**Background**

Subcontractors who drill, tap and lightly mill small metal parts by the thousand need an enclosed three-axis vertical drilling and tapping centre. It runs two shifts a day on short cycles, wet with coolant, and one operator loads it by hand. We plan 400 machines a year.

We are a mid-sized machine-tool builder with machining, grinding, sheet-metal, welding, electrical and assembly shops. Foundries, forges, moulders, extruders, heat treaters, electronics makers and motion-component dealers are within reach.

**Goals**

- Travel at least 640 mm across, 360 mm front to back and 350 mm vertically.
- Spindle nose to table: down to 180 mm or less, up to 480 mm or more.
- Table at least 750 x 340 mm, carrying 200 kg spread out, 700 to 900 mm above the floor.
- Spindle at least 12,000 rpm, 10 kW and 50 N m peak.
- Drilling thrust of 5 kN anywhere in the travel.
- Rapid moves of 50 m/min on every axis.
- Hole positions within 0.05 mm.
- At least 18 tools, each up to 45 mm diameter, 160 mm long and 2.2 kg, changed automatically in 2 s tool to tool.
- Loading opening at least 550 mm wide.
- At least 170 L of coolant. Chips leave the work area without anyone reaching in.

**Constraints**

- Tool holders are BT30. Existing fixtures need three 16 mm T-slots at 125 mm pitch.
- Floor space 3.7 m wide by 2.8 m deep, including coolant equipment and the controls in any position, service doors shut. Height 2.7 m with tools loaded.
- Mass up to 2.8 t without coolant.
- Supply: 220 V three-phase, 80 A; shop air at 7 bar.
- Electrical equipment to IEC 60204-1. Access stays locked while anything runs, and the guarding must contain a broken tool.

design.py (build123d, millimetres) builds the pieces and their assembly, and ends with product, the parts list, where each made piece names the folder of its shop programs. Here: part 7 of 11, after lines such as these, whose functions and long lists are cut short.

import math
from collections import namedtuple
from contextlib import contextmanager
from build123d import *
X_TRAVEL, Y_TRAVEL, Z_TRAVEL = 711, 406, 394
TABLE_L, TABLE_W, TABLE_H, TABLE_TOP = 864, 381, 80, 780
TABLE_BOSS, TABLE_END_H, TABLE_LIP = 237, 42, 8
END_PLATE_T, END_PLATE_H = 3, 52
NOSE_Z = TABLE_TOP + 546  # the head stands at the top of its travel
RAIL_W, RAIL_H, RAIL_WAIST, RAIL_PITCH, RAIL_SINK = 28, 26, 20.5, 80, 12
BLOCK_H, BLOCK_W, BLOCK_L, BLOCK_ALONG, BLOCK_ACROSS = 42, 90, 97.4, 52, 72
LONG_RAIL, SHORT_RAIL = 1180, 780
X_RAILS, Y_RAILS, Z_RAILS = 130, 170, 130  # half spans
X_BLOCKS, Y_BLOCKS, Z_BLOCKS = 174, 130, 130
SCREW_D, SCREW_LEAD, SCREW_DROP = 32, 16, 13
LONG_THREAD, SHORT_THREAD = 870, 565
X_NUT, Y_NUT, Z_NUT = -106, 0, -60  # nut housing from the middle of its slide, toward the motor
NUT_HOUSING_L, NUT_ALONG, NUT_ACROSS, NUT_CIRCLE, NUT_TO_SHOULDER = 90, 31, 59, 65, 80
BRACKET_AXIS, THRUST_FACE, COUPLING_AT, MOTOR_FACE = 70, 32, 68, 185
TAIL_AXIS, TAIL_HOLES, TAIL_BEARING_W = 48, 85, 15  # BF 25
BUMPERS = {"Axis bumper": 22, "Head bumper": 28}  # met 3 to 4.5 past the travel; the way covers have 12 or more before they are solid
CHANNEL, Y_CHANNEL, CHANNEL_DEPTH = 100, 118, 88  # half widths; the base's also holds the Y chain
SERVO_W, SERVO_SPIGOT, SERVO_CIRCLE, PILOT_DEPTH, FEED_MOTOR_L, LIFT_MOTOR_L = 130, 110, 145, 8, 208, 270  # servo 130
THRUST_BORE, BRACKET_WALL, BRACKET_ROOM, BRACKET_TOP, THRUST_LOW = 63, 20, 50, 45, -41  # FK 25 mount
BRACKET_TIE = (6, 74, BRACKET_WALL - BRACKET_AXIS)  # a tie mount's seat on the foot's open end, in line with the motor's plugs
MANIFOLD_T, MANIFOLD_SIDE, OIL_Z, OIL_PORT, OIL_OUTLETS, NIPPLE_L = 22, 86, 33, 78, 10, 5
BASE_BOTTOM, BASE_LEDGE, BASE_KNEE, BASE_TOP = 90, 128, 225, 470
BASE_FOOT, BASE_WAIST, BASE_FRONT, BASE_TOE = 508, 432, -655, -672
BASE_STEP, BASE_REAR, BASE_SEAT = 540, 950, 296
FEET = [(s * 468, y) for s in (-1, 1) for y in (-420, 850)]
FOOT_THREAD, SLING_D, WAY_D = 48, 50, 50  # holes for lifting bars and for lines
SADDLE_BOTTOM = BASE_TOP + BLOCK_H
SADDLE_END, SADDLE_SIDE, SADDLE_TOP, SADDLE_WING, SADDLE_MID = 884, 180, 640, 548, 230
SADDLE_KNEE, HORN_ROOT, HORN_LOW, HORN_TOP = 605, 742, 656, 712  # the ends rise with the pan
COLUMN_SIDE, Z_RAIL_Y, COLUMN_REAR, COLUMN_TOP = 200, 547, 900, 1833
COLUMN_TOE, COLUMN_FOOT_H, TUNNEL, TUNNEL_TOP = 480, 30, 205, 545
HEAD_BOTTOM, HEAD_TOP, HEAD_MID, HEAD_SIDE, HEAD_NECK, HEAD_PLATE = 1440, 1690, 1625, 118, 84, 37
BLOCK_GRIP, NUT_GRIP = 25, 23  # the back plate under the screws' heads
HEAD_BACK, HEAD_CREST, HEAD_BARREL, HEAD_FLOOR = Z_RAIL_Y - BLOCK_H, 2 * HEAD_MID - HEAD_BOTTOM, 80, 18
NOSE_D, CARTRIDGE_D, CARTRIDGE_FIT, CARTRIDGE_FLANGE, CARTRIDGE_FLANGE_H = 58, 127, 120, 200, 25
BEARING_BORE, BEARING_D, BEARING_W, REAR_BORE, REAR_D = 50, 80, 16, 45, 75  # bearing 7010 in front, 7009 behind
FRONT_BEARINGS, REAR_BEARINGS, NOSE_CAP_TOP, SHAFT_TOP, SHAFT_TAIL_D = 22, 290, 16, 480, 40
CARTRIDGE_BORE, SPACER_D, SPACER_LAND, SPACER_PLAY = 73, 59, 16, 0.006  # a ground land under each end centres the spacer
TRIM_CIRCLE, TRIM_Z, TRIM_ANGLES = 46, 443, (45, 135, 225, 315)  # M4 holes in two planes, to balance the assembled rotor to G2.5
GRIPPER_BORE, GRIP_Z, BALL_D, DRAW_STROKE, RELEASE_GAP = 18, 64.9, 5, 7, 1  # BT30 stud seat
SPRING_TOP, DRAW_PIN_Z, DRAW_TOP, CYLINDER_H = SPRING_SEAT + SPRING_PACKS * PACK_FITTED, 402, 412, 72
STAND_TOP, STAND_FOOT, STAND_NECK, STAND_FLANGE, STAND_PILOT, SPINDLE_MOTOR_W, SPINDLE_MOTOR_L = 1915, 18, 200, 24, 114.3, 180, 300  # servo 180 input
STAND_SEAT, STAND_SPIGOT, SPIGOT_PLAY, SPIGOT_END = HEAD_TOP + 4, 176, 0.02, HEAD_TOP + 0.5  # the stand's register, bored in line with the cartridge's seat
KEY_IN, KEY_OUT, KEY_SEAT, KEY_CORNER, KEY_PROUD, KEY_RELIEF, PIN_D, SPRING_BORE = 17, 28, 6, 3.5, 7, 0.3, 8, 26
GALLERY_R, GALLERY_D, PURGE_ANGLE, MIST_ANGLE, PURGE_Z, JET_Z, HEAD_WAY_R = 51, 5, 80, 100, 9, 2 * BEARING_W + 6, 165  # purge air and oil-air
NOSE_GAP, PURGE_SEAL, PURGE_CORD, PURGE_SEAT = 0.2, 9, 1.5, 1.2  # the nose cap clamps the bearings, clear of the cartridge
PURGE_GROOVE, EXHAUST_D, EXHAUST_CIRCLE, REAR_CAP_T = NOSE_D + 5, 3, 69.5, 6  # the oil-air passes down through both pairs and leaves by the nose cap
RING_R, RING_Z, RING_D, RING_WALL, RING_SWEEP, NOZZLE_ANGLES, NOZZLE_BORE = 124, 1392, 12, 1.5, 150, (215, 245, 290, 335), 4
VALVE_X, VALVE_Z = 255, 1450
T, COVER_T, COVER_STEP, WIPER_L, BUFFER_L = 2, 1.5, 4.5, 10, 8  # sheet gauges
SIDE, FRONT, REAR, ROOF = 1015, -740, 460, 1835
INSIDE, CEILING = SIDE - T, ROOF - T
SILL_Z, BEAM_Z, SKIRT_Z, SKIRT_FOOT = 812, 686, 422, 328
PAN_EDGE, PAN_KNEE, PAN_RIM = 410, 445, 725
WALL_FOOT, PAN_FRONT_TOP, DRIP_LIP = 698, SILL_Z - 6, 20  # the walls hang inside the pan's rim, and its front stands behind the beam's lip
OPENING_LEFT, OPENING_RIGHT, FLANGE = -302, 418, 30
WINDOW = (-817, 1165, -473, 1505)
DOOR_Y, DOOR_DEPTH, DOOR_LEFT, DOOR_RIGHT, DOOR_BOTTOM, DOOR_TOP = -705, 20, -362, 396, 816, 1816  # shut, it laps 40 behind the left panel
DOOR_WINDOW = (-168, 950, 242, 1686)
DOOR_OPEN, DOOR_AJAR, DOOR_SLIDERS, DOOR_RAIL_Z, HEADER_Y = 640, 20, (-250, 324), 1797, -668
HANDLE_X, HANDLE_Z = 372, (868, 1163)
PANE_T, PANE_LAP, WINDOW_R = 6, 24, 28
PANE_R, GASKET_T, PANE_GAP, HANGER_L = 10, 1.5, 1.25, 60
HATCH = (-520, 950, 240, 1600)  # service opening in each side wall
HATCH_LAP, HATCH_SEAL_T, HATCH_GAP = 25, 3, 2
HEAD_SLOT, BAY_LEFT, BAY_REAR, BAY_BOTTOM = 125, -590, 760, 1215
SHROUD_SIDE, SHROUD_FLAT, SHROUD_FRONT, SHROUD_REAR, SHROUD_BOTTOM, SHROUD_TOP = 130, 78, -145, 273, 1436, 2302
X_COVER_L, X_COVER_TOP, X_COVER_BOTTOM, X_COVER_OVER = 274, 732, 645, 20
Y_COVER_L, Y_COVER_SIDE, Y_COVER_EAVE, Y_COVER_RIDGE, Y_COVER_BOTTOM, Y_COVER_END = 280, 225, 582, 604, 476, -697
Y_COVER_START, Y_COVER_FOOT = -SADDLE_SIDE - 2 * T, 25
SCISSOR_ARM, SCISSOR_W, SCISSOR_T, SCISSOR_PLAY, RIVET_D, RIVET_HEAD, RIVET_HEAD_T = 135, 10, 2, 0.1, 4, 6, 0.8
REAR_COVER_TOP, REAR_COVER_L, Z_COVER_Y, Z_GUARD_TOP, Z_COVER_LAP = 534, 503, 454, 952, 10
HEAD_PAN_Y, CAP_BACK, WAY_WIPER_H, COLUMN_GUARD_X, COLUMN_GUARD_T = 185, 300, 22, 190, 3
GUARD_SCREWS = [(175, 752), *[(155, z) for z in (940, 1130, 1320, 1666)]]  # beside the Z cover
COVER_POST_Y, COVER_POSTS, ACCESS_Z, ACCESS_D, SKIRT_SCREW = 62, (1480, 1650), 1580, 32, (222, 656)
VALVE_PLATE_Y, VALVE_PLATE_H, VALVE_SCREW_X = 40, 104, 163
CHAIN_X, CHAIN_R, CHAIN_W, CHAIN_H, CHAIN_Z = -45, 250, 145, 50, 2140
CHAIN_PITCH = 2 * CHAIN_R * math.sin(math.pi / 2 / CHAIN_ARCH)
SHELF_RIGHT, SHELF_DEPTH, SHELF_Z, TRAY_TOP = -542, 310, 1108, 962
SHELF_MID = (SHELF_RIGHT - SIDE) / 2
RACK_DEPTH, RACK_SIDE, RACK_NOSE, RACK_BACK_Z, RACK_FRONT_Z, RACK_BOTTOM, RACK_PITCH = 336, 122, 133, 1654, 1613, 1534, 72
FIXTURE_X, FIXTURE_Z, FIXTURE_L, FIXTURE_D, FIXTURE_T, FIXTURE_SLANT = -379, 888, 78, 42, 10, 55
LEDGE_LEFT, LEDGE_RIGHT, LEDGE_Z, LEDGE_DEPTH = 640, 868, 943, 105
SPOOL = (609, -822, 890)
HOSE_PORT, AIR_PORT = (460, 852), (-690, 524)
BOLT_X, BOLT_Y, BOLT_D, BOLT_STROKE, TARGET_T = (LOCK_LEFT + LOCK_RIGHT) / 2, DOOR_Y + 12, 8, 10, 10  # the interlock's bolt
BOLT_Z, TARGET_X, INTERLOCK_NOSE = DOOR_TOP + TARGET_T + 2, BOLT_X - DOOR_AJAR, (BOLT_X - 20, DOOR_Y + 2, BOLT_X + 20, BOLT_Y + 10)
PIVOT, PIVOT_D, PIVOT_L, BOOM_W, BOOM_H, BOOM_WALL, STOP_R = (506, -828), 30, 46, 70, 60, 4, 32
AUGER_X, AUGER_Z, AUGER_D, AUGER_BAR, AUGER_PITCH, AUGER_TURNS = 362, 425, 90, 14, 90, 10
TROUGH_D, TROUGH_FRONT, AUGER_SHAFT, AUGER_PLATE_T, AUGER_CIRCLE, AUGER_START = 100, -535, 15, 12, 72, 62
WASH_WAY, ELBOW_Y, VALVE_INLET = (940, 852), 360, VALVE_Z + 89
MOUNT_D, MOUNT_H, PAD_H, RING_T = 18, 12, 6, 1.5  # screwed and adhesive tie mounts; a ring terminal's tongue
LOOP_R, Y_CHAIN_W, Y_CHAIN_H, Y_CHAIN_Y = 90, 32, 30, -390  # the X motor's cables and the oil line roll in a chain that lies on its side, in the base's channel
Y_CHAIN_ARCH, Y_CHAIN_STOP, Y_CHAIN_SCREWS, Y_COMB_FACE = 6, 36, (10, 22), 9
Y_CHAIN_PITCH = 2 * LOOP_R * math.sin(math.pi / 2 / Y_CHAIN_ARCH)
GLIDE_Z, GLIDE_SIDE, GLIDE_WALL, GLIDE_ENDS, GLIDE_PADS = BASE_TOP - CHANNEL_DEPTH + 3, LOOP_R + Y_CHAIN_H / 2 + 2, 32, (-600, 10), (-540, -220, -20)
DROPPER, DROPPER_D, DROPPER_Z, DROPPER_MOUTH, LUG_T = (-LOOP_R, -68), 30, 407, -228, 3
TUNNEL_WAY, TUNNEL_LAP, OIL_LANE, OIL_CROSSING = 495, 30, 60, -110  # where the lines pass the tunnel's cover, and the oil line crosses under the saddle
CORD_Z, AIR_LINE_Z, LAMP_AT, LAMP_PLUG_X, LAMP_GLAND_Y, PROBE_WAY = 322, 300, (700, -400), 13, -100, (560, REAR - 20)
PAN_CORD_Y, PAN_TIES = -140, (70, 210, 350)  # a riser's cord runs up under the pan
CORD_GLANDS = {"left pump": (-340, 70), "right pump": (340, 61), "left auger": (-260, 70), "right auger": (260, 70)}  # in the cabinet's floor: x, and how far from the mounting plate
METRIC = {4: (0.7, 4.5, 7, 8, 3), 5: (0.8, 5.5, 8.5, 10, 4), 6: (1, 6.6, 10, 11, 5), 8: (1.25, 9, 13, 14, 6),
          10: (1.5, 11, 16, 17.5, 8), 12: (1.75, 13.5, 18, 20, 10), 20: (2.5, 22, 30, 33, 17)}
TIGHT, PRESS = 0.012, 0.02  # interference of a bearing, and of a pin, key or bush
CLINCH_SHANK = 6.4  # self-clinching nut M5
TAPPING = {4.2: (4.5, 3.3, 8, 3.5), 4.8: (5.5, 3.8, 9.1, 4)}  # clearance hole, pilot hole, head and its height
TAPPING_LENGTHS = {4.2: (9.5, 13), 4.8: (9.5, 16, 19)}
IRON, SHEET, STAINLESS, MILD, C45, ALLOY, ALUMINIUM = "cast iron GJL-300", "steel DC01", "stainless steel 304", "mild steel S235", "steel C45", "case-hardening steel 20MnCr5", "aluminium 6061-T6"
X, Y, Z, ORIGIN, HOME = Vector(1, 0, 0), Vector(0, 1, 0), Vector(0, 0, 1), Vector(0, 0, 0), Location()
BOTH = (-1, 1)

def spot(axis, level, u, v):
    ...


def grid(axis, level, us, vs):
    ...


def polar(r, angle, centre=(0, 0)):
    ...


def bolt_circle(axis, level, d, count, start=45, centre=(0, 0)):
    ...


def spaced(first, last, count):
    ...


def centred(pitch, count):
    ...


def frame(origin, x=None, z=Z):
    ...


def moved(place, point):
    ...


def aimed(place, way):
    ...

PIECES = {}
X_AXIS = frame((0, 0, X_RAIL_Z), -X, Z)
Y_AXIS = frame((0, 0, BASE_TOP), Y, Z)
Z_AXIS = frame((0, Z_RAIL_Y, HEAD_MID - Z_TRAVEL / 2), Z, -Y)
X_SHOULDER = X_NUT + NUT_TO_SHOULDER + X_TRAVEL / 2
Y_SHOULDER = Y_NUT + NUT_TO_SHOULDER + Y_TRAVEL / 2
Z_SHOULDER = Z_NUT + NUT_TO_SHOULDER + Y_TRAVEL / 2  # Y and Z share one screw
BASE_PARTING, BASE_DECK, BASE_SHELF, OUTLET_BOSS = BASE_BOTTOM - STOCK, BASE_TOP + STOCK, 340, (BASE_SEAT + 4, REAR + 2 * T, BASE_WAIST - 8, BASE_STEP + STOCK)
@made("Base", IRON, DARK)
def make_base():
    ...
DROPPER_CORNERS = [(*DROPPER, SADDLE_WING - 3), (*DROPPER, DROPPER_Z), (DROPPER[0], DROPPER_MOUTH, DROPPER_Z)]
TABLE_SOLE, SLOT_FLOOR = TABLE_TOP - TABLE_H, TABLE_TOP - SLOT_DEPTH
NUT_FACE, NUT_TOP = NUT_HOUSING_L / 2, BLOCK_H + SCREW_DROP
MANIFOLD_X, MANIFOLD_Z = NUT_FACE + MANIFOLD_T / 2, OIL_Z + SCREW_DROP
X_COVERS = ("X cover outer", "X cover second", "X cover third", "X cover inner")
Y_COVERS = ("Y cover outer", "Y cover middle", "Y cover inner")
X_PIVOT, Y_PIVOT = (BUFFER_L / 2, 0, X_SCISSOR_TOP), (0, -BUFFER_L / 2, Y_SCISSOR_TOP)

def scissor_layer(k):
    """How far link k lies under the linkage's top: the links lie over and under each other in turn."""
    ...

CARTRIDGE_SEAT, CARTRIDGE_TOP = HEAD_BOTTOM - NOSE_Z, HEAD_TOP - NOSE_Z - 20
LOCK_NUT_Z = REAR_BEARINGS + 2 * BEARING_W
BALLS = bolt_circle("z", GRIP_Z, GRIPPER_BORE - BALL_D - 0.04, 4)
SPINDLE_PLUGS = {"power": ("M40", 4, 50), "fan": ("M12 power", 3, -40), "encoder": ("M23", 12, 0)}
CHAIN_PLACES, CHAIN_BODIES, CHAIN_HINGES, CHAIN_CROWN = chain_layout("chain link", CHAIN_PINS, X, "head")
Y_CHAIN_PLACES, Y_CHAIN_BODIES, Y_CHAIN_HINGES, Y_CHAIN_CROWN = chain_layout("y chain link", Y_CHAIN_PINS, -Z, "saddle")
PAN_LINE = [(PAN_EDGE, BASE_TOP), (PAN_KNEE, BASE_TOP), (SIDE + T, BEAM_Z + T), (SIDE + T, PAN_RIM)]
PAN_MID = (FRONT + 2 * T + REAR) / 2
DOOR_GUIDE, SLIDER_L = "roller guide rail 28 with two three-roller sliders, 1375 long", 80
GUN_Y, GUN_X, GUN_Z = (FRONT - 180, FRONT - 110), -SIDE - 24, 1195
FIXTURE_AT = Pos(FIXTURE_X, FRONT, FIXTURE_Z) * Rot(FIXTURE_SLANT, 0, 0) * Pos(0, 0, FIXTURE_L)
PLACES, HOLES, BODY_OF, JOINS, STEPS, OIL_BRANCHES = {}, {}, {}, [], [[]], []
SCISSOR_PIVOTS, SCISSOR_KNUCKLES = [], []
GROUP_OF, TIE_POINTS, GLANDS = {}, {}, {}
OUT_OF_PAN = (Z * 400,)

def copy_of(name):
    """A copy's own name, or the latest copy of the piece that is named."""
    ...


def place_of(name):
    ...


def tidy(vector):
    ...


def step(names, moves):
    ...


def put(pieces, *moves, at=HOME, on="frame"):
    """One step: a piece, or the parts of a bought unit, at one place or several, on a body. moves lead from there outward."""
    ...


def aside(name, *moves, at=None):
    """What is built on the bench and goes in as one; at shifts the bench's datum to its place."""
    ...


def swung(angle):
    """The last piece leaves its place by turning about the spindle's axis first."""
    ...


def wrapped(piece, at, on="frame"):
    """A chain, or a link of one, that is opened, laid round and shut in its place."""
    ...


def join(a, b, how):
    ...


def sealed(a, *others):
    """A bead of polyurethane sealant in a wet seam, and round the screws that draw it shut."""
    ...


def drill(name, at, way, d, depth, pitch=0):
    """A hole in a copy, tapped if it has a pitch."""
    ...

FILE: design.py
def fasten(kind, d, length, through, into, points, way, grip, sink=0, at=HOME, depth=None, reach=0, onward=()):
    """Screws at points on the tapped face of one copy (None: into nuts that are there), through others that are grip thick under the head; way points to the heads."""
    name, (pitch, clear, _, counterbore, _) = f"{kind} screw M{d}x{length}", METRIC[d]
    through, points, way = [through] if isinstance(through, str) else through, [moved(at, p) for p in points], aimed(at, way)
    PIECES[name] = {"bought": f"ISO4762 M{d}x{length}"} if kind == "Cap" else {"bought": f"ISO7380 M{d}x{length}", "finish": "zinc steel"}
    for p in points:
        if into:
            drill(into, p, -way, d, depth or length - grip + 2 * pitch, pitch)
        for other in through:
            drill(other, p, way, clear, grip)
        if sink:
            drill(through[0], p + way * grip, way, counterbore, sink)
    put(name, way * (length + sink + 2 + reach), *onward, at=[frame(p + way * grip, z=way) for p in points], on=BODY_OF[copy_of(into or through[-1])])


def tapping_screws(d, through, into, points, way, grip, at=HOME, onward=()):
    """As fasten, into a sheet that is too thin for a metric thread; the screw's point stands clear behind it."""
    length, (clear, pilot, _, _) = next(n for n in TAPPING_LENGTHS[d] if n >= grip + T + 0.7 * d), TAPPING[d]
    name, points, way = f"Tapping screw {d}x{length}", [moved(at, p) for p in points], aimed(at, way)
    PIECES[name] = {"bought": f"TAPPING {d}x{length}", "finish": "zinc steel"}
    for p in points:
        drill(into, p, -way, pilot, T + 1)
        for other in [through] if isinstance(through, str) else through:
            drill(other, p, way, clear, grip)
    put(name, way * (length + 1), *onward, at=[frame(p + way * grip, z=way) for p in points], on=BODY_OF[copy_of(into)])


def sheet_screws(through, into, points, way, grip=T, at=HOME, onward=()):
    """A cover's screws: tapping screws into another cover, M5 into the thicker header and into solid pieces."""
    if PIECES[copy_of(into).rpartition("-")[0]]["material"] in (SHEET, STAINLESS) and into != "Header":
        tapping_screws(4.8, through, into, points, way, grip, at, onward)
    else:
        fasten("Button", 5, 8 if grip < 4 else 10, through, into, points, way, grip, at=at, onward=onward)


def blanking_screws(sheet, points, way):
    """They shut the holes that a sheet has for options."""
    tapping_screws(4.8, [], sheet, points, way, 0)


def screwed_in(piece, into, at, depth, spot_face=0, onward=()):
    """A fitting whose own thread goes into a tapped hole, on a spot face where the wall is rough."""
    size, way = PIECES[piece]["threads"][0], aimed(at, Z)
    drill(into, at.position, -way, size["d"], depth, size["pitch"])
    if spot_face:
        drill(into, at.position, way, spot_face, 4)
    put(piece, way * (4 - size["to"][2]), *onward, at=at, on=BODY_OF[copy_of(into)])


def dowels(piece, d, length, through, into, points, way):
    """Pins pressed half their length into one copy; they locate the other."""
    for pin, p in zip(put(piece, way * length * 1.5, at=[frame(p - way * length / 2, z=way) for p in points]), points):
        drill(into, p, -way, d - PRESS, length / 2 + 2)
        drill(through, p, way, d, length)
        join(pin, into, "press")


def studs(name, sheet, points):
    """Flush clinch studs, painted over, behind a face that shows no screws."""
    for stud, p in zip(put(name, -Y * 20, at=[frame(p - Y * T, z=Y) for p in points], on=BODY_OF[copy_of(sheet)]), points):
        drill(sheet, p, -Y, 5, T)
        join(stud, sheet, "press")


def on_studs(pieces, points, on, grip=8):
    for piece in pieces:
        put(piece, Y * 40, on=on)
        for p in points:
            drill(piece, p, Y, 6.6, grip)
    put("Nut M5", Y * 12, at=[frame(p + Y * grip, X, Y) for p in points], on=on)


def stuck(strip, onto, way, *centre):
    put(strip, way * 10, at=Pos(*centre), on=BODY_OF[copy_of(onto)])
    join(strip, onto, "glue")


def clinch_nuts(sheet, points, t):
    """Under a level sheet that is too thin for the load; the points lie on its top."""
    for nut, p in zip(put("Clinch nut", -Z * 60, at=[frame(p - Z * t, z=-Z) for p in points], on=BODY_OF[copy_of(sheet)]), points):
        drill(sheet, p, -Z, CLINCH_SHANK, t)
        join(nut, sheet, "press")


def tie_mount(name, into, at, along, up, depth=13, onward=()):
    """For a run that passes along that way: on a spot face in a casting, with a nut in thin sheet."""
    place, material, body = frame(at, along, up), PIECES[copy_of(into).rpartition("-")[0]]["material"], BODY_OF[copy_of(into)]
    if material == SHEET:
        drill(into, at, -up, METRIC[6][1], T)
        put("Tie mount", up * 14, at=place, on=body)
        put("Nut M6", -up * 12, at=place * frame(-Z * T, X, -Z), on=body)
    else:
        screwed_in("Tie mount", into, place, depth, (MOUNT_D + 2) * (material == IRON), onward)
    TIE_POINTS[name] = copy_of("Tie mount"), MOUNT_H


def tie_pad(name, onto, at, along, up, *onward):
    put("Tie pad", up * 10, *onward, at=frame(at, along, up), on=BODY_OF[copy_of(onto)])
    join("Tie pad", onto, "glue")
    TIE_POINTS[name] = copy_of("Tie pad"), PAD_H


def sheet_gland(name, piece, sheet, at):
    out = aimed(at, Z)
    drill(sheet, at.position, -out, 16.5, T)
    GLANDS[name], = put(piece, out * 20, at=at)
    put("Thin nut M16", -out * 12, at=at * frame(-Z * T, X, -Z))


def round_window(axis, level, window, lap, rows, columns=1):
    u0, v0, u1, v1 = window
    return grid(axis, level, (u0 - lap, u1 + lap), spaced(v0 + 10, v1 - 10, rows)) + grid(axis, level, spaced(u0, u1, columns + 2)[1:-1], (v0 - lap, v1 + lap))


def build_dropper():
    end = Y_CHAIN_PLACES[-1]
    with aside("dropper", -Z * 50):
        put("Cable dropper", on="saddle")
        put("Dropper lug", X * 20, on="saddle")
        join("Dropper lug", "Cable dropper", "weld")
        for mouth, way in ((DROPPER_CORNERS[0], Z), (DROPPER_CORNERS[-1], -Y)):
            pressed("Dropper bush", "Cable dropper", way * 80, at=frame(mouth, X, -way))
    put("Y chain moving end", -X * 50, at=end, on="saddle")
    fasten("Button", 5, 8, "Dropper lug", "Y chain moving end", grid("y", -Y_CHAIN_H / 2, (0,), [Y_CHAIN_PITCH - z for z in Y_CHAIN_SCREWS]), -Y, LUG_T, at=end)
    screwed_in("Line clip", "Saddle", frame((-OIL_LANE, OIL_CROSSING, SADDLE_BOTTOM), X, -Z), 13)


def feed_axis(name, axis, bed, slide, size, span, spacing, nut, shoulder, motor, offset, grips, blind=(), under=()):
    """Rails, screw, supports and motor on a bed, and the slide on them, offset from mid-travel. grips: screw length, grip and sink at blocks and nut;
    blind: the oil manifold's unused port; under: what is built before the slide goes on."""
    fixed, moving, rotor = BODY_OF[copy_of(bed)], slide.lower(), f"{name} screw"
    rail_l, thread_l = (LONG_RAIL, LONG_THREAD) if size == "Long" else (SHORT_RAIL, SHORT_THREAD)
    along, up, screw = aimed(axis, X), aimed(axis, Z), axis * Pos(shoulder, 0, -SCREW_DROP)
    housing, tail = axis * Pos(nut + offset, 0, -SCREW_DROP), screw * Pos(-thread_l - TAIL_BEARING_W / 2, 0, 0)
    blocks, bumper = [], "Head bumper" if slide == "Head" else "Axis bumper"
    for s in BOTH:
        put(f"{size} rail", up * 100, at=axis * Pos(0, s * span, 0), on=fixed)
        fasten("Cap", 8, 30, f"{size} rail", bed, grid("z", 0, centred(RAIL_PITCH, rail_l // RAIL_PITCH + 1), (s * span,)), Z, RAIL_H - RAIL_SINK, RAIL_SINK, axis)
    with aside(f"{name} drive set", up * 200):
        put("Motor bracket", at=screw, on=fixed)
        put(["Thrust support", "Thrust bearing"], along * 50, up * 150, at=screw, on=[fixed, rotor])
        fasten("Cap", 8, 35, "Thrust support", "Motor bracket", bolt_circle("x", THRUST_FACE, 80, 4), X, 19, 8, screw, depth=THRUST_FACE - 2, reach=10)
        put(bumper, -along * 20, at=screw * Pos(2 - BUMPERS[bumper], 0, 0), on=fixed)
        join(bumper, "Thrust support", "glue")
        put("Feed coupling", along * 130, at=screw * Pos(COUPLING_AT, 0, 0), on=rotor)
        put([motor, motor + " shaft"], along * 70, at=screw * frame((MOTOR_FACE, 0, 0), -Z, X), on=[fixed, rotor])
        fasten("Cap", 8, 30, motor, "Motor bracket", bolt_circle("x", MOTOR_FACE, SERVO_CIRCLE, 4), X, 12, at=screw, reach=200)
    fasten("Cap", 10, 35, "Motor bracket", bed, grid("z", -BRACKET_AXIS, (25, 140), (-74, 74)), Z, BRACKET_WALL, 3, screw)
    if name == "x":
        tie_mount("x motor", "Motor bracket", moved(screw, BRACKET_TIE), along, up, BRACKET_WALL)
    with aside(f"{name} screw set", -along * 120, up * 150):
        put([f"{size} ball screw"], at=screw, on=rotor)
        put(f"{size} screw nut", along * (shoulder - nut - offset + 130), at=housing, on=moving)
        put("Nut housing", -along * thread_l, at=housing, on=moving)
        fasten("Cap", 8, 30, f"{size} screw nut", "Nut housing", [spot("x", NUT_HOUSING_L / 2, *polar(NUT_CIRCLE / 2, a)) for a in (0, 45, 135, 180, 225, 315)], X, 12, at=housing)
        put("Oil manifold", up * 80, at=housing, on=moving)
        fasten("Cap", 5, 30, "Oil manifold", "Nut housing", grid("x", NUT_FACE, (-36, 36), (MANIFOLD_Z - 1,)), X, MANIFOLD_T, at=housing)
        for s in blind:
            put("Port plug", along * s * 10, at=housing * frame((MANIFOLD_X + s * (MANIFOLD_T / 2 + 8), s * OIL_PORT, MANIFOLD_Z), z=X * s), on=moving)
    with aside(f"{name} tail set", -along * 55, up * 150):
        put(["Tail support", "Tail bearing"], at=tail, on=[fixed, rotor])
        put(bumper, along * 30, at=tail * Pos(15, 0, 0), on=fixed)
    join(bumper, "Tail support", "glue")
    join("Tail bearing", f"{size} ball screw", "press")
    fasten("Cap", 10, 80, "Tail support", bed, grid("z", -TAIL_AXIS, (0,), centred(TAIL_HOLES, 2)), Z, 60, 10, tail)
    join("Feed coupling", f"{size} ball screw", "clamp")
    join("Feed coupling", motor + " shaft", "clamp")
    for e, s in ((e, s) for e in BOTH for s in BOTH):
        blocks += put(f"{size} rail block", along * e * (rail_l / 2 - e * offset - spacing + 55), up * 100, at=axis * Pos(offset + e * spacing, s * span, 0) * Rot(0, 0, 90 + 90 * e), on=moving)
        outlet = offset + nut + MANIFOLD_X + e * OIL_OUTLETS / 2
        OIL_BRANCHES.append([moving, *[moved(axis, (x, s * y, OIL_Z)) for x, y in ((outlet, CHANNEL), (outlet, span), (offset + e * (spacing - BLOCK_L / 2 - NIPPLE_L), span))]])
    for build in under:
        build()
    if slide == "Saddle":
        with aside("saddle and dropper", up * 300):
            put(slide, on=moving)
            build_dropper()
        join("Cable dropper", slide, "glue")  # retaining compound
    else:
        put(slide, up * 300, on=moving)
    (length, grip, sink), (nut_length, nut_grip, nut_sink) = grips
    for carriage in blocks:
        fasten("Cap", 10, length, slide, carriage, grid("z", BLOCK_H, centred(BLOCK_ALONG, 2), centred(BLOCK_ACROSS, 2)), Z, grip, sink, place_of(carriage))
    fasten("Cap", 10, nut_length, slide, "Nut housing", grid("z", BLOCK_H + SCREW_DROP, centred(NUT_ALONG, 3), (-NUT_ACROSS, NUT_ACROSS)), Z, nut_grip, nut_sink, housing)


def auger_on_hub(coil, at, body, *moves):
    with aside(body, *moves):
        put("Auger hub", at=at, on=body)
        put(coil, aimed(at, Y) * 100, at=at * frame((0, AUGER_START, 0), X, Y), on=body)
    join(coil, "Auger hub", "weld")


def hub_screw(shaft, at, reach=0):
    fasten("Cap", 6, 20, "Auger hub", shaft, [(0, 38, 6.5)], Z, 8.5, 6, at, depth=14, reach=reach)


def build_base():
    put("Base")
    for foot in FEET:
        drill("Base", (*foot, BASE_BOTTOM), Z, 30, FOOT_THREAD, 2)
    with aside("feet", -Z * 150):
        put("Levelling foot", at=[Pos(*p) for p in FEET])
        put("Foot nut", Z * 150, at=[Pos(*p, BASE_BOTTOM - 15) for p in FEET])
    for s, body in ((1, "right auger"), (-1, "left auger")):
        at = Pos(s * AUGER_X, BASE_STEP + AUGER_PLATE_T, AUGER_Z) * Rot(0, 0, 180)
        with aside(body + " drive", Y * 1000):
            put(["Auger motor", "Auger motor shaft"], at=at, on=["frame", body])
            put("Auger plate", -Y * 60, at=at)
            fasten("Cap", 6, 25, "Auger plate", "Auger motor", bolt_circle("y", 0, AUGER_CIRCLE, 4), Y, AUGER_PLATE_T, at=at)
            auger_on_hub("Auger", at, body, -Y * 60)
            hub_screw("Auger motor shaft", at)
        fasten("Cap", 6, 25, "Auger plate", "Base", grid("y", AUGER_PLATE_T, (-50, 50), (-50, 50)), -Y, AUGER_PLATE_T, at=at)
    screwed_in("Line clip", "Base", frame((OIL_LANE, 130, BASE_TOP - CHANNEL_DEPTH), Y, Z), 13)
    for name, y in (("x tunnel", 690), ("x channel", 200)):
        tie_mount(name, "Base", (LOOP_R, y, BASE_TOP - CHANNEL_DEPTH - 0.5), -Y, Z)
    for name, y in (("air corner", 760), ("air rear", 420), ("air middle", 70), ("air front", -280)):
        tie_mount(name, "Base", (-BASE_WAIST - 2, y, AIR_LINE_Z), -Y, -X, 15)
    for s, side in ((1, "right"), (-1, "left")):
        for cord, z, sunk in (("auger", BASE_TOP - 30, 7), ("pump", 280, 4)):
            tie_mount(f"{side} {cord}", "Base", (CORD_GLANDS[f"{side} {cord}"][0], BASE_REAR - sunk, z), -Z, Y, 17)
        tie_mount(f"{side} shelf", "Base", (s * AUGER_X, 860, BASE_SHELF - 0.5), -Y, Z, 15)
        tie_mount(f"{side} corner", "Base", (s * (BASE_WAIST - 22), 700, BASE_SHELF - 0.5), -Y, Z, 15)
        for name, y in (("rear", 480), ("middle", 210), ("front", -60)):
            tie_mount(f"{side} {name}", "Base", (s * (BASE_WAIST + 2), y, CORD_Z), -Y, X * s, 15)
    with aside("glide tray", Z * 200):
        put("Glide tray")
        put("Y chain fixed end", Z * 50, at=Y_CHAIN_PLACES[0])
        fasten("Button", 5, 8, "Glide tray", "Y chain fixed end", grid("y", GLIDE_SIDE - LOOP_R, (0,), Y_CHAIN_SCREWS), Y, T, at=Y_CHAIN_PLACES[0])
    sheet_screws("Glide tray", "Base", grid("z", GLIDE_Z, (-40, 40), GLIDE_PADS[1:]), Z)


def build_pan():
    """Seam welded from outside on the bench, leak tested and coated; it is lowered onto the base as one, ahead of the saddle."""
    halves = [Rot(0, 0, turn) for turn in (0, 180)]
    with aside("pan", Z * 400):
        put("Pan front")
        for half in halves:
            put("Pan side", Y * 50, at=Pos(0, PAN_MID, 0) * half)
            put("Pan rear", Y * 50, at=Pos(0, REAR + T / 2, 0) * half)
            for end in ("Pan front", "Pan rear"):
                join("Pan side", end, "weld")
    for side in ("Pan side-1", "Pan side-2"):
        fasten("Button", 6, 12, side, "Base", grid("z", BASE_TOP, (PAN_EDGE + 11,), centred(144, 8)), Z, T, at=place_of(side))
    fasten("Button", 6, 12, "Pan front", "Base", grid("z", BASE_TOP, centred(170, 4), (BASE_FRONT + 12,)), Z, T)
    sealed("Base", "Pan front", "Pan side-1", "Pan side-2")  # the bead runs on as a fillet along the foot of the rear plates
    for s, n, side in ((1, 1, "right"), (-1, 2, "left")):
        knee, rim = (Vector(s * x, PAN_CORD_Y, z) for x, z in PAN_LINE[1:3])
        slope = (rim - knee).normalized()
        for k, way in enumerate(PAN_TIES):  # stuck on its dry side, since the pan must not be drilled
            tie_pad(f"{side} pan {k}", f"Pan side-{n}", knee + slope * way, slope, Y.cross(slope) * s)


def build_axes():
    feed_axis("y", Y_AXIS, "Base", "Saddle", "Short", Y_RAILS, Y_BLOCKS, Y_NUT, Y_SHOULDER, "Feed motor", 0, ((50, 35, 116), (50, 32, 30)), under=(build_risers, build_pan))
    for at, body in zip(Y_CHAIN_PLACES[1:-1], Y_CHAIN_BODIES[1:]):
        wrapped("Y chain link", at, body)
    feed_axis("x", X_AXIS, "Saddle", "Table", "Long", X_RAILS, X_BLOCKS, X_NUT, X_SHOULDER, "Feed motor", 0, ((50, 35, 45), (50, 32, 48)), [1], [build_x_covers])
    sunk = [Pos(*at[:2], TABLE_TOP) for at, _, d, _, _ in HOLES["Table"] if d == METRIC[10][3]]
    for plug in put("Table plug", Z * 10, at=sunk, on="table"):
        join(plug, "Table", "press")
    put("Y cover rear", Y * 30, Z * 300, on="saddle")
    sheet_screws("Y cover rear", "Saddle", grid("y", SADDLE_SIDE, (-170, 0, 170), (REAR_COVER_TOP + 10,)), Y, COVER_T, onward=(Y * 20, *OUT_OF_PAN))
    put("Column", Z * 400)
    dowels("Column dowel", 12, 50, "Column", "Base", grid("z", BASE_TOP, (-266, 266), (620,)), Z)
    fasten("Cap", 20, 60, "Column", "Base", grid("z", BASE_TOP, (-266, 266), spaced(COLUMN_TOE + 90, COLUMN_REAR - 30, 4)), Z, COLUMN_FOOT_H, 12)
    feed_axis("z", Z_AXIS, "Column", "Head", "Short", Z_RAILS, Z_BLOCKS, Z_NUT, Z_SHOULDER, "Lift motor", Z_TRAVEL / 2, ((40, BLOCK_GRIP, 24), (40, NUT_GRIP, 0)), [-1])
    tie_mount("z motor", "Column", (-140, 640, COLUMN_TOP - 10.5), Vector(polar(1, -54)), Z, 16)
    for x in (-140, 140):  # for eye bolts
        drill("Head", (x, HEAD_BACK - HEAD_PLATE / 2, HEAD_CREST), -Z, 12, 22, METRIC[12][0])


def build_head():
    nose = Pos(0, 0, NOSE_Z)

    def radial(angle, r, z):
        return frame((*polar(r, angle), NOSE_Z + z), Z, (*polar(1, angle), 0))

    def cross_drilling(piece, angle, d, z, bore):
        """From outside through a gallery into the bore, and plugged behind."""
        at = radial(angle, d / 2, z)
        drill(piece, at.position, aimed(at, -Z), 4, 7, METRIC[4][0])
        drill(piece, at.position, aimed(at, -Z), 4 - METRIC[4][0], (d - bore) / 2 + 1)
        put("Jet plug", aimed(at, Z) * 10, at=at * Pos(0, 0, -0.5), on="head")

    def bearing_pair(name, z):
        for k in range(2):
            bearing(name, "Spindle shaft", ["head", "spindle"], Z * SHAFT_TOP, at=nose * Pos(0, 0, z + k * BEARING_W))

    with aside("spindle cartridge", -Z * 380, -Y * 400):
        put("Spindle shaft", at=nose, on="spindle")
        bearing_pair("Spindle bearing", FRONT_BEARINGS)
        put("Bearing spacer", Z * SHAFT_TOP, at=nose, on="spindle")
        put("Spindle cartridge", Z * SHAFT_TOP, at=nose, on="head")
        bearing_pair("Rear bearing", REAR_BEARINGS)
        put("Spindle lock nut", Z * 200, at=nose * Pos(0, 0, LOCK_NUT_Z), on="spindle")
        drill("Spindle cartridge", radial(MIST_ANGLE, GALLERY_R, CARTRIDGE_TOP).position, -Z, 6, 9, METRIC[6][0])
        put("Gallery plug", Z * 10, at=Pos(radial(MIST_ANGLE, GALLERY_R, CARTRIDGE_TOP - 0.5).position), on="head")
        put("Rear cap", Z * 150, at=nose, on="head")
        fasten("Button", 5, 16, "Rear cap", "Spindle cartridge", bolt_circle("z", CARTRIDGE_TOP, 98, 3, 30), Z, REAR_CAP_T, at=nose)
        with aside("drawbar", Z * SHAFT_TOP):
            put("Drawbar", at=nose, on="drawbar")
            for ball in BALLS:
                put("Gripper ball", (ball - Z * GRIP_Z) * 2, at=nose * Pos(ball), on="drawbar")
            put("Disc spring stack", Z * 300, at=nose, on="spindle")
            put("Drawbar nut", Z * 40, at=nose, on="drawbar")
        put("Release ring", Z * 150, at=nose, on="drawbar")
        pressed("Drawbar pin", "Drawbar nut", X * 80, at=nose * frame((-30, 0, DRAW_PIN_Z), Y, X))  # while a press holds the nut down
        join("Drawbar pin", "Release ring", "press")
        seat = radial(PURGE_ANGLE, GALLERY_R, NOSE_CAP_TOP).position
        with aside("nose cap", -Z * 50):
            put("Nose cap", at=nose, on="head")
            drill("Nose cap", seat, -Z, PURGE_SEAL, PURGE_SEAT)
            put("Purge seal", Z * 10, at=Pos(seat - Z * PURGE_SEAT / 2), on="head")
        fasten("Cap", 5, 16, "Nose cap", "Spindle cartridge", bolt_circle("z", NOSE_CAP_TOP, 104, 6, 0), -Z, 8, 6, nose)
        port = CARTRIDGE_SEAT - CARTRIDGE_FLANGE_H / 2
        for piece, angle, start, end in (("Spindle cartridge", MIST_ANGLE, CARTRIDGE_TOP, FRONT_BEARINGS + 2 * BEARING_W + 3), ("Spindle cartridge", PURGE_ANGLE, NOSE_CAP_TOP, port + 3),
                                         ("Nose cap", PURGE_ANGLE, NOSE_CAP_TOP, PURGE_Z - 2)):
            drill(piece, radial(angle, GALLERY_R, start).position, Z * math.copysign(1, end - start), GALLERY_D, abs(end - start))
        for z in (FRONT_BEARINGS, REAR_BEARINGS):  # a jet above each pair of bearings
            cross_drilling("Spindle cartridge", MIST_ANGLE, CARTRIDGE_D if z < port else CARTRIDGE_FIT, z + JET_Z, CARTRIDGE_BORE if z < port else REAR_D)
        cross_drilling("Nose cap", PURGE_ANGLE, CARTRIDGE_D, PURGE_Z, PURGE_GROOVE)
        for mouth in bolt_circle("z", NOSE_Z + 2, EXHAUST_CIRCLE, 6, 0):
            drill("Nose cap", mouth, Z, EXHAUST_D, FRONT_BEARINGS - 4)
        for angle in (PURGE_ANGLE, MIST_ANGLE):
            at = radial(angle, CARTRIDGE_FLANGE / 2, port)
            drill("Spindle cartridge", at.position, aimed(at, -Z), GALLERY_D - 1, CARTRIDGE_FLANGE / 2 - GALLERY_R)
            screwed_in("Air fitting", "Spindle cartridge", at * Pos(0, 0, -1), 12, 18)
        for angle in TRIM_ANGLES:
            at = radial(angle, SHAFT_TAIL_D / 2, TRIM_Z)
            drill("Spindle shaft", radial(angle, TRIM_CIRCLE / 2, 0).position, Z, 4, 8, METRIC[4][0])
            drill("Spindle shaft", at.position, aimed(at, -Z), 4, 8, METRIC[4][0])
        for turn in (0, 180):
            put("Drive key", -Z * 30, at=nose * Rot(0, 0, turn), on="spindle")
            fasten("Cap", 4, 16, "Drive key", "Spindle shaft", [((KEY_IN + KEY_OUT) / 2, 0, KEY_SEAT)], -Z, 8.5, 4.5, nose * Rot(0, 0, turn))
    fasten("Cap", 10, 35, "Spindle cartridge", "Head", bolt_circle("z", HEAD_BOTTOM, 165, 6, 0), -Z, CARTRIDGE_FLANGE_H - 10, 10, reach=100)
    put(["Release cylinder", "Release piston"], Z * 200, at=Pos(0, 0, HEAD_TOP), on=["head", "piston"])
    fasten("Cap", 6, 80, "Release cylinder", "Head", bolt_circle("z", HEAD_TOP, 141, 6, 0), Z, CYLINDER_H - 7, 7)
    put("Motor stand", Z * 300, on="head")
    fasten("Cap", 10, 35, "Motor stand", "Head", grid("z", STAND_SEAT, (-104, 104), (-45, 45)), Z, HEAD_TOP + STAND_FOOT - STAND_SEAT)
    for angle in (PURGE_ANGLE, MIST_ANGLE):
        drill("Head", (*polar(HEAD_WAY_R, angle), HEAD_BOTTOM), Z, 22, HEAD_FLOOR)
    cylinder = HEAD_TOP - NOSE_Z
    screwed_in("Air fitting", "Release cylinder", radial(90, 78, cylinder + 58), 10)
    for angle, z in ((76, 27), (104, 41)):  # tool released, tool clamped
        screwed_in("Piston switch", "Release cylinder", radial(angle, 78, cylinder + z), 16, onward=(Y * 60, Z * 300))
    put("Spindle coupling", Z * 200, at=nose * Pos(0, 0, SHAFT_TOP - 30), on="spindle")
    put(["Spindle motor", "Spindle motor shaft"], Z * 150, at=Pos(0, 0, STAND_TOP), on=["head", "spindle"])
    fasten("Cap", 12, 40, "Spindle motor", "Motor stand", bolt_circle("z", STAND_TOP, 200, 4), Z, 18)
    join("Spindle coupling", "Spindle shaft", "clamp")
    join("Spindle coupling", "Spindle motor shaft", "clamp")
    for name, x, z in (("spindle power", SPINDLE_PLUGS["power"][2], 45), ("spindle signals", -20, 70)):
        tie_mount(name, "Spindle motor", (x, SPINDLE_MOTOR_W / 2, STAND_TOP + z), Z, Y)
    put("Z cover", -Y * 20, -Z * 20, X * 400, on="head")
    sheet_screws("Z cover", "Head", [*grid("z", HEAD_BOTTOM, (-50, 50), (Z_COVER_Y - 18,)), (0, HEAD_PAN_Y + 25, HEAD_BOTTOM)], -Z, COVER_T)
    with aside("head cover", Z * 900):
        put("Head cover", on="head")
        put("Head cover side", Y * 20, on="head")
        join("Head cover side", "Head cover", "weld")
        put("Coolant elbow", -X * 40, at=frame((SHROUD_SIDE - T, ELBOW_Y, VALVE_INLET), Z, -X), on="head")
        put("Thin nut M16", X * 30, at=frame((SHROUD_SIDE, ELBOW_Y, VALVE_INLET), Z, X), on="head")
    for s in BOTH:
        sheet_screws("Head cover", "Head", grid("x", s * (SHROUD_SIDE - T), (COVER_POST_Y,), COVER_POSTS[s > 0:]), X * s)
    sheet_screws("Head cover", "Head", grid("y", SHROUD_FRONT + T, (-55, 55), (HEAD_BOTTOM + 12,)), -Y)
    put("Access plug", X * 20, at=frame((SHROUD_SIDE, COVER_POST_Y, ACCESS_Z), Z, X), on="head")
    join("Access plug", "Head cover", "snap")
    blanking_screws("Head cover", [(SHROUD_FLAT + 22, SHROUD_FRONT + 22, z) for z in (1484, 1503)], (X - Y).normalized())
    with aside("head cap", Z * 350):
        put("Head cap", on="head")
        put("Chain moving end", Z * 300, at=CHAIN_PLACES[-1], on="head")
        sheet_screws("Chain moving end", "Head cap", grid("y", CHAIN_H / 2 + 1, (-62, 62), (CHAIN_PITCH - 14,)), -Y, 5, CHAIN_PLACES[-1])
    sheet_screws("Head cover", "Head cap", grid("y", SHROUD_FRONT + T, (-55, 55), (SHROUD_TOP - 15,)), -Y)
    for side, s in (("Head cover", 1), ("Head cover side", -1)):
        sheet_screws("Head cover", "Head cap", [(s * (SHROUD_SIDE - T), -50, SHROUD_TOP - 15)], X * s)
        sheet_screws(side, "Head cap", [(s * (SHROUD_SIDE - T), SHROUD_REAR + 13, SHROUD_TOP - CAP_BACK + 50)], X * s)
    with aside("coolant ring", -Z * 150):
        put("Coolant ring", on="head")
        for piece, angle in sorted([*[("Coolant nozzle", a) for a in NOZZLE_ANGLES], ("Ring clamp", 266)], key=lambda p: -p[1]):
            put(piece, -Z * 80, at=Rot(0, 0, angle), on="head")
            swung(NOZZLE_ANGLES[0] - 20 - angle)
            join(piece, "Coolant ring", "clamp")
        end = Rot(0, 0, -RING_SWEEP) * frame((RING_R, 0, RING_Z), X, -Y)
        put("Ring plug", aimed(end, Z) * 10, at=end, on="head")
        join("Ring plug", "Coolant ring", "solder")  # silver brazed
        put("Ring elbow", Y * 30, on="head")
        swung(10)
        put("Coolant pipe", X * 40, on="head")
        put("Coolant valve", Z * 40, on="head")
    for a, b in (("Ring elbow", "Coolant ring"), ("Ring elbow", "Coolant pipe"), ("Coolant valve", "Coolant pipe")):
        join(a, b, "crimp")  # compression ferrules
    sheet_screws("Ring clamp", "Head", grid("z", HEAD_BOTTOM, (RING_R,), (-19, 19)), -Z, 3, place_of("Ring clamp"))
    put("Valve angle", X * 150, on="head")
    sheet_screws(["Valve angle", "Head cover"], "Head", [(SHROUD_SIDE - T, COVER_POST_Y, COVER_POSTS[0])], X, 2 * T)
    sheet_screws("Valve angle", "Head cover", [(SHROUD_SIDE, COVER_POST_Y, VALVE_Z + 88)], X)
    put("Valve bracket", -Y * 100, on="head")
    sheet_screws("Valve bracket", "Valve angle", grid("y", VALVE_PLATE_Y + T, (VALVE_SCREW_X,), (VALVE_Z + 20, VALVE_Z + 66)), -Y)
    sheet_screws("Valve bracket", "Coolant valve", grid("x", VALVE_X - 13, (-6, 26), (VALVE_Z + 52,)), -X)

def telescope(side, boxes, bodies, places, pivot, *moves):
    """A cover as it is sold: its boxes, and a link on each that is riveted to the next at a knuckle."""
    names = [put(box, at=at, on=body)[0] for box, body, at in zip(boxes, bodies, places)]
    pivots = [moved(at, pivot) for at in places]
    half_pitch = (pivots[1] - pivots[0]) / 2
    across = Z.cross(half_pitch).normalized() * math.sqrt(SCISSOR_ARM ** 2 - half_pitch.length ** 2)
    for k, (body, at) in enumerate(zip(bodies, pivots)):
        link, arm, last = f"{side} link {k + 1}", half_pitch + across * (-1) ** k, k == len(boxes) - 1
        piece = boxes[k][0] + (" lower" if k % 2 else " upper") + (" end link" if last or k == 0 else " link")
        names += put(piece, at=frame(at - Z * scissor_layer(k), -arm if last else arm), on=link)
        SCISSOR_PIVOTS.append((link, body, tidy(at)))
        if not last:
            SCISSOR_KNUCKLES.append({"between": [link, f"{side} link {k + 2}"], "at": tidy(at + arm), "axis": [0, 0, 1]})
    del STEPS[-1][-len(names):]
    step(names, moves)


TABLE_SIDES = ((HOME, (1, 2)), (Rot(0, 0, 180), (2, 1)))  # front and rear, each with the X covers to its right and left


def build_x_covers():
    for turn, side in ((0, "right"), (180, "left")):
        half = Rot(0, 0, turn)
        bodies, starts = ("table", f"{side} second cover", f"{side} third cover", "saddle"), spaced(TABLE_BOSS, SADDLE_END + X_COVER_OVER - X_COVER_L, 4)
        telescope(side, X_COVERS, bodies, [half * Pos(x, 0, 0) for x in starts], X_PIVOT, Z * 200)
        sheet_screws("X cover inner", "Saddle", grid("x", SADDLE_END, (-80, 80), (HORN_LOW + 16, HORN_TOP - 12)), X, COVER_T, half, (aimed(half, X) * 30, *OUT_OF_PAN))


def build_way_covers():
    for half, ends in TABLE_SIDES:
        for s, n in zip((1, -1), ends):
            fasten("Button", 5, 12, "Table", f"X cover outer-{n}", [(s * (TABLE_BOSS + BUFFER_L / 2), TABLE_LIP - TABLE_W / 2, X_COVER_TOP - 12)], -Y, 4, 4, half, onward=OUT_OF_PAN)
    put("Saddle apron", -Y * 100, *OUT_OF_PAN, on="saddle")
    sheet_screws("Saddle apron", "Saddle", grid("y", -SADDLE_SIDE, [s * x for s in BOTH for x in (400, 550)], (SADDLE_WING + 13,)) + grid("y", -SADDLE_SIDE, (-720, 720), (SADDLE_TOP - 18,)), -Y,
                 onward=(-Y * 20, *OUT_OF_PAN))
    starts = [Pos(0, y, 0) for y in spaced(Y_COVER_START, Y_COVER_END + Y_COVER_L, 3)]
    telescope("front", Y_COVERS, ("saddle", "middle cover", "frame"), starts, Y_PIVOT, -Y * 10, *OUT_OF_PAN)
    sheet_screws(["Y cover outer", "Saddle apron"], "Saddle", [(s * x, -SADDLE_SIDE, z) for s in BOTH for x, z in ((68, 611), (205, 597), (235, 542))], -Y, 2 * T, onward=(-Y * 20, *OUT_OF_PAN))
    sheet_screws("Y cover inner", "Pan front", grid("z", BASE_TOP + T, (-180, 0, 180), (Y_COVER_END - Y_COVER_FOOT / 2 - 1,)), Z)
    sealed("Y cover inner", "Pan front")
    for half, ends in TABLE_SIDES:
        put("Table skirt", aimed(half, -Y) * 50, *OUT_OF_PAN, at=half, on="table")
        sheet_screws("Table skirt", "Table", grid("y", -TABLE_W / 2, (-X_BLOCKS, X_BLOCKS), (TABLE_SOLE + 7,)), -Y, COVER_T, half, OUT_OF_PAN)
        for s, n in zip((1, -1), ends):
            fasten("Button", 5, 8, "Table skirt", f"X cover outer-{n}", [(s * SKIRT_SCREW[0], -TABLE_W / 2, SKIRT_SCREW[1])], -Y, COVER_T, at=half, onward=OUT_OF_PAN)
        put("Table end plate", Z * 100, at=half, on="table")
        sheet_screws("Table end plate", "Table", grid("x", TABLE_L / 2, centred(340, 2), (TABLE_SOLE + END_PLATE_H - 7,)), X, END_PLATE_T, half, OUT_OF_PAN)
    setter = Pos(312, 40, TABLE_TOP)
    put("Tool setter", Z * 50, at=setter, on="table")
    fasten("Cap", 4, 16, "Tool setter", "Table", bolt_circle("z", 0, 52, 2, 90), Z, 8, 44, setter)


BOOM_SCREWS = {sheet: grid("z", CEILING, (PIVOT[0] - 43, PIVOT[0] + 43), (y,)) for sheet, y in (("Header", HEADER_Y - 17), ("Rear wall right", REAR + 17))}


def build_enclosure():
    seam, rows, door_mid = FRONT + 18, spaced(SILL_Z + 60, CEILING - 90, 4), (DOOR_BOTTOM + DOOR_TOP) / 2
    put("Y cover wiper", Z * 20, -Y * 100, Z * 300)
    for s, side, pan in ((1, "right", "Pan rear-1"), (-1, "left", "Pan rear-2")):
        with aside(f"{side} rear wall", Z * 1500):
            put(f"Rear wall {side}")
            put(f"Column guard {side}", Y * 20)
            fasten("Button", 5, 6, f"Rear wall {side}", f"Column guard {side}", [(s * x, REAR, z) for x, z in GUARD_SCREWS], -Y, T)
        fasten("Button", 5, 6, f"Rear wall {side}", "Y cover wiper", [(s * COLUMN_GUARD_X, REAR, REAR_COVER_TOP + 14)], -Y, T)
        sheet_screws(pan, f"Rear wall {side}", grid("y", REAR, (s * 340, s * 620, s * 900), (PAN_RIM - 14,)), Y)
        stuck("Z cover wiper", f"Rear wall {side}", X * s * 3, s * (HEAD_SLOT + 7), (Z_COVER_Y + REAR - T) / 2, (Z_GUARD_TOP + HEAD_BOTTOM) / 2)
        stuck("Head wiper", f"Rear wall {side}", X * s, s * (SHROUD_SIDE + 5), REAR - T - 15, (HEAD_BOTTOM + CEILING) / 2)
    clinch_nuts("Rear wall right", BOOM_SCREWS["Rear wall right"], T)
    put("Z guard", -Y * 60, Z * 300)
    for s, side in ((1, "right"), (-1, "left")):
        fasten("Button", 5, 8, ["Z guard", f"Rear wall {side}"], f"Column guard {side}", grid("y", REAR, (s * 159,), (600, 715, 885)), -Y, 2 * T)
    receiver = Pos(420, REAR - T, 1410)
    put("Probe receiver", -Y * 50, at=receiver)
    sheet_screws("Probe receiver", "Rear wall right", grid("y", 0, (30,), (-50, 50)), -Y, 4, receiver)
    put("Hose grommet", Y * 20, at=frame(spot("y", REAR, *WASH_WAY), X, Y))
    join("Hose grommet", "Rear wall right", "snap")
    put("Cable plate", -Y * 50)
    sheet_screws("Cable plate", "Rear wall right", [(x, REAR - T, CEILING - z) for x, z in ((484, 30), (510, 30), (530, 66))], -Y)
    blanking_screws("Rear wall right", grid("y", REAR - T, (394, 452, 590), (CEILING - 14,)), -Y)
    for z in (1690, 1555):
        put("Cable clip", -Y * 50, at=Pos(525, REAR - T, z))
        sheet_screws("Cable clip", "Rear wall right", [(-19, 0, 0)], -Y, at=place_of("Cable clip"))
    build_changer()
    put("Carousel bay", -X * 500)
    sheet_screws("Carousel bay", "Rear wall left", grid("y", REAR, (BAY_LEFT - 14,), (1400, 1780)) + grid("y", REAR, (-540, -260), (BAY_BOTTOM - 14,)), Y)
    put("Skirt", -Y * 50)
    sheet_screws("Skirt", "Pan front", grid("y", FRONT + T, (-325, 325), (660,)), -Y)
    for s, side, pan in ((1, "right", "Pan side-1"), (-1, "left", "Pan side-2")):
        wall = f"Side wall {side}"
        put(wall, Z * 60, X * s * 100)
        sheet_screws(pan, wall, grid("x", s * SIDE, [PAN_MID + y for y in centred(270, 5)], (PAN_RIM - 14,)), X * s)
        sheet_screws(wall, f"Rear wall {side}", grid("x", s * INSIDE, (REAR - 18,), rows), X * s)
        sealed(wall, pan, f"Rear wall {side}")
    put("Front beam", Z * DRIP_LIP, -Y * 100)
    put("Sill", Z * 60)
    sealed("Front beam", "Pan front", "Sill", "Side wall right", "Side wall left")
    stuck("Door guide", "Sill", -Y, (OPENING_LEFT + OPENING_RIGHT) / 2, DOOR_Y + DOOR_DEPTH + 1.25, SILL_Z + 11)
    rail = Pos(0, HEADER_Y, DOOR_RAIL_Z)
    with aside("door and header", Z * 20, -Y * 200):
        put("Header")
        clinch_nuts("Header", BOOM_SCREWS["Header"], 3)
        put("Door rail", -Y * 60, at=rail)
        fasten("Button", 5, 6, "Header", "Door rail", grid("y", 0, spaced(-860, 320, 6), (0,)), Y, 3, at=rail)
        with aside("door", X * 1400):
            put("Door", on="door")
            put("Door keeper", Y * 40, on="door")
            join("Door keeper", "Door", "weld")  # spot welds
            target = grid("z", DOOR_TOP, (TARGET_X - 20, TARGET_X + 20), (BOLT_Y,))
            clinch_nuts("Door", target, T)
            hangers = put("Door hanger", Y * 30, at=[Pos(x, DOOR_Y + T, DOOR_RAIL_Z) for x in DOOR_SLIDERS], on="door")
            points = round_window("y", DOOR_Y + T, DOOR_WINDOW, 13, 4)
            studs("Door stud", "Door", points)
            on_studs(["Door pane gasket", "Door pane", "Door pane frame"], points, "door", PANE_GAP + PANE_T + T)
            put("Door handle", -Y * 30, at=frame((HANDLE_X, DOOR_Y, sum(HANDLE_Z) / 2), Z, -Y), on="door")
            fasten("Button", 8, 16, "Door", "Door handle", grid("y", DOOR_Y, (HANDLE_X,), HANDLE_Z), Y, T)
            put("Interlock target", Z * 20, on="door")
            fasten("Button", 5, 12, "Interlock target", None, target, Z, TARGET_T - 4, 4)
            for x, hanger in zip(DOOR_SLIDERS, hangers):
                join(hanger, "Door", "weld")
                put("Door slider", Y * 20, at=rail * Pos(x, 0, 0), on="door")
                fasten("Button", 5, 16, "Door slider", hanger, grid("y", DOOR_Y + DOOR_DEPTH, (x - 18, x + 18), (DOOR_RAIL_Z,)), Y, 7, 6)
        for s, x in ((-1, DOOR_SLIDERS[0] - DOOR_OPEN), (1, DOOR_SLIDERS[1] + DOOR_AJAR)):
            put("Door buffer", X * s * 40, -Y * 60, at=rail * Pos(x + s * (SLIDER_L / 2 + 10), 0, 0))
            fasten("Button", 5, 12, ["Header", "Door rail"], "Door buffer", [(0, -3.9, 0)], Y, 6.9, at=place_of("Door buffer"))
    sheet_screws("Sill", "Front beam", grid("z", SILL_Z, spaced(OPENING_LEFT + 40, OPENING_RIGHT - 40, 3), (seam,)), Z)
    with aside("left front", -Y * 100):
        put("Front panel left")
        points = round_window("y", FRONT + T, WINDOW, 13, 3)
        studs("Window stud", "Front panel left", points)
        on_studs(["Front pane gasket", "Front pane", "Front pane frame"], points, "frame", PANE_GAP + PANE_T + T)
        stuck("Door wiper", "Front panel left", -X, OPENING_LEFT - T - 1, DOOR_Y - 10, door_mid)
        build_left_furniture()
    with aside("right front", -Y * 100):
        put("Front panel right")
        blanking_screws("Front panel right", grid("y", FRONT, (460,), (1740, 1760, 1800)), -Y)
        stuck("Door seal", "Front panel right", -X, 0, 0, 0)
        build_right_furniture()
    for s, side, inner in ((1, "right", OPENING_RIGHT), (-1, "left", OPENING_LEFT)):
        wall, sheet = f"Side wall {side}", f"Front panel {side}"
        sheet_screws(wall, "Front beam", grid("x", s * INSIDE, (seam,), (745, 790)), X * s)
        sheet_screws(wall, "Header", grid("x", s * INSIDE, (HEADER_Y + 21,), (DOOR_RAIL_Z - 5, DOOR_RAIL_Z + 15)), X * s)
        sheet_screws(wall, sheet, grid("x", s * INSIDE, (seam,), spaced(rows[0], rows[-1], 3)), X * s)
        sheet_screws(sheet, "Front beam", grid("z", SILL_Z, (inner + s * 110, s * 850), (seam,)), Z, onward=(Y * 120, Z * 1600))
        sealed(sheet, wall, "Front beam")
    put("Air coupler", -Y * 40, at=frame(spot("y", FRONT, *AIR_PORT), X, -Y))
    put("Thin nut M16", Y * 30, at=frame(spot("y", FRONT + T, *AIR_PORT), X, Y))
    build_roof()
    for s, side in ((1, "right"), (-1, "left")):
        stuck("Hatch seal", f"Side wall {side}", X * s, s * (SIDE + HATCH_SEAL_T / 2), 0, 0)
        put("Side hatch", X * s * 50, at=Pos(s * (SIDE + HATCH_GAP + T / 2), 0, 0))
        sheet_screws(["Side hatch", "Hatch seal"], f"Side wall {side}", round_window("x", s * SIDE, HATCH, 13, 4, 3), X * s, HATCH_GAP + T)


def build_left_furniture():
    sheet = "Front panel left"
    put("Tray", -Y * 50)
    sheet_screws("Tray", sheet, grid("y", FRONT, (40 - SIDE, SHELF_RIGHT - 40), (SILL_Z + 30, TRAY_TOP - 30)), -Y)
    put("Key ledge", -X * 50)
    sheet_screws("Key ledge", "Tray", grid("x", -SIDE, (FRONT - 130, FRONT - 40), (SILL_Z + 32,)), -X)
    put("Shelf", -Y * 400)
    sheet_screws("Shelf", sheet, grid("y", FRONT, (35 - SIDE, SHELF_RIGHT - 35), (TRAY_TOP + 35, SHELF_Z - 50)), -Y)
    put("Gun holster", -X * 50)
    sheet_screws("Gun holster", "Shelf", grid("x", -SIDE, (FRONT - 190, FRONT - 75), (SHELF_Z - 28,)), -X)
    for gun, y in zip(("Blow gun", "Wash gun"), GUN_Y):
        put(gun, Z * 50, -X * 100, at=Pos(GUN_X, y, GUN_Z))
        join(gun, "Gun holster", "rests")
    put("Tool rack", -Y * 50)
    sheet_screws(sheet, "Tool rack", grid("y", FRONT, [SHELF_MID + x for x in centred(160, 3)], (RACK_BOTTOM + 25, RACK_BACK_Z - 25)), Y)
    with aside("holder fixture", -Y * 50):
        put("Fixture plate")
        put("Holder fixture", -Y * 20, at=FIXTURE_AT)
    join("Holder fixture", "Fixture plate", "weld")
    sheet_screws("Fixture plate", sheet, [(FIXTURE_X, FRONT, FIXTURE_Z - 36)], -Y, FIXTURE_T)
    fasten("Button", 5, 10, sheet, "Fixture plate", grid("y", FRONT, (FIXTURE_X - 16, FIXTURE_X + 16), (FIXTURE_Z + 38,)), Y, T, depth=FIXTURE_T)


def build_right_furniture():
    with aside("wrench shelf", -Y * 50):
        put("Wrench shelf")
        put("Hose hook", -Z * 30)
        put("Hose spool", -X * 30)
        fasten("Cap", 6, 20, "Hose spool", "Hose hook", [SPOOL], -X, 16, 22)
    join("Hose hook", "Wrench shelf", "weld")
    sheet_screws("Wrench shelf", "Front panel right", grid("y", FRONT, (LEDGE_LEFT + 62, LEDGE_RIGHT - 62), (LEDGE_Z - 52,)), -Y)
    put("Hose bulkhead", -Y * 40, at=frame(spot("y", FRONT, *HOSE_PORT), X, -Y))
    put("Thin nut M16", Y * 30, at=frame(spot("y", FRONT + T, *HOSE_PORT), X, Y))
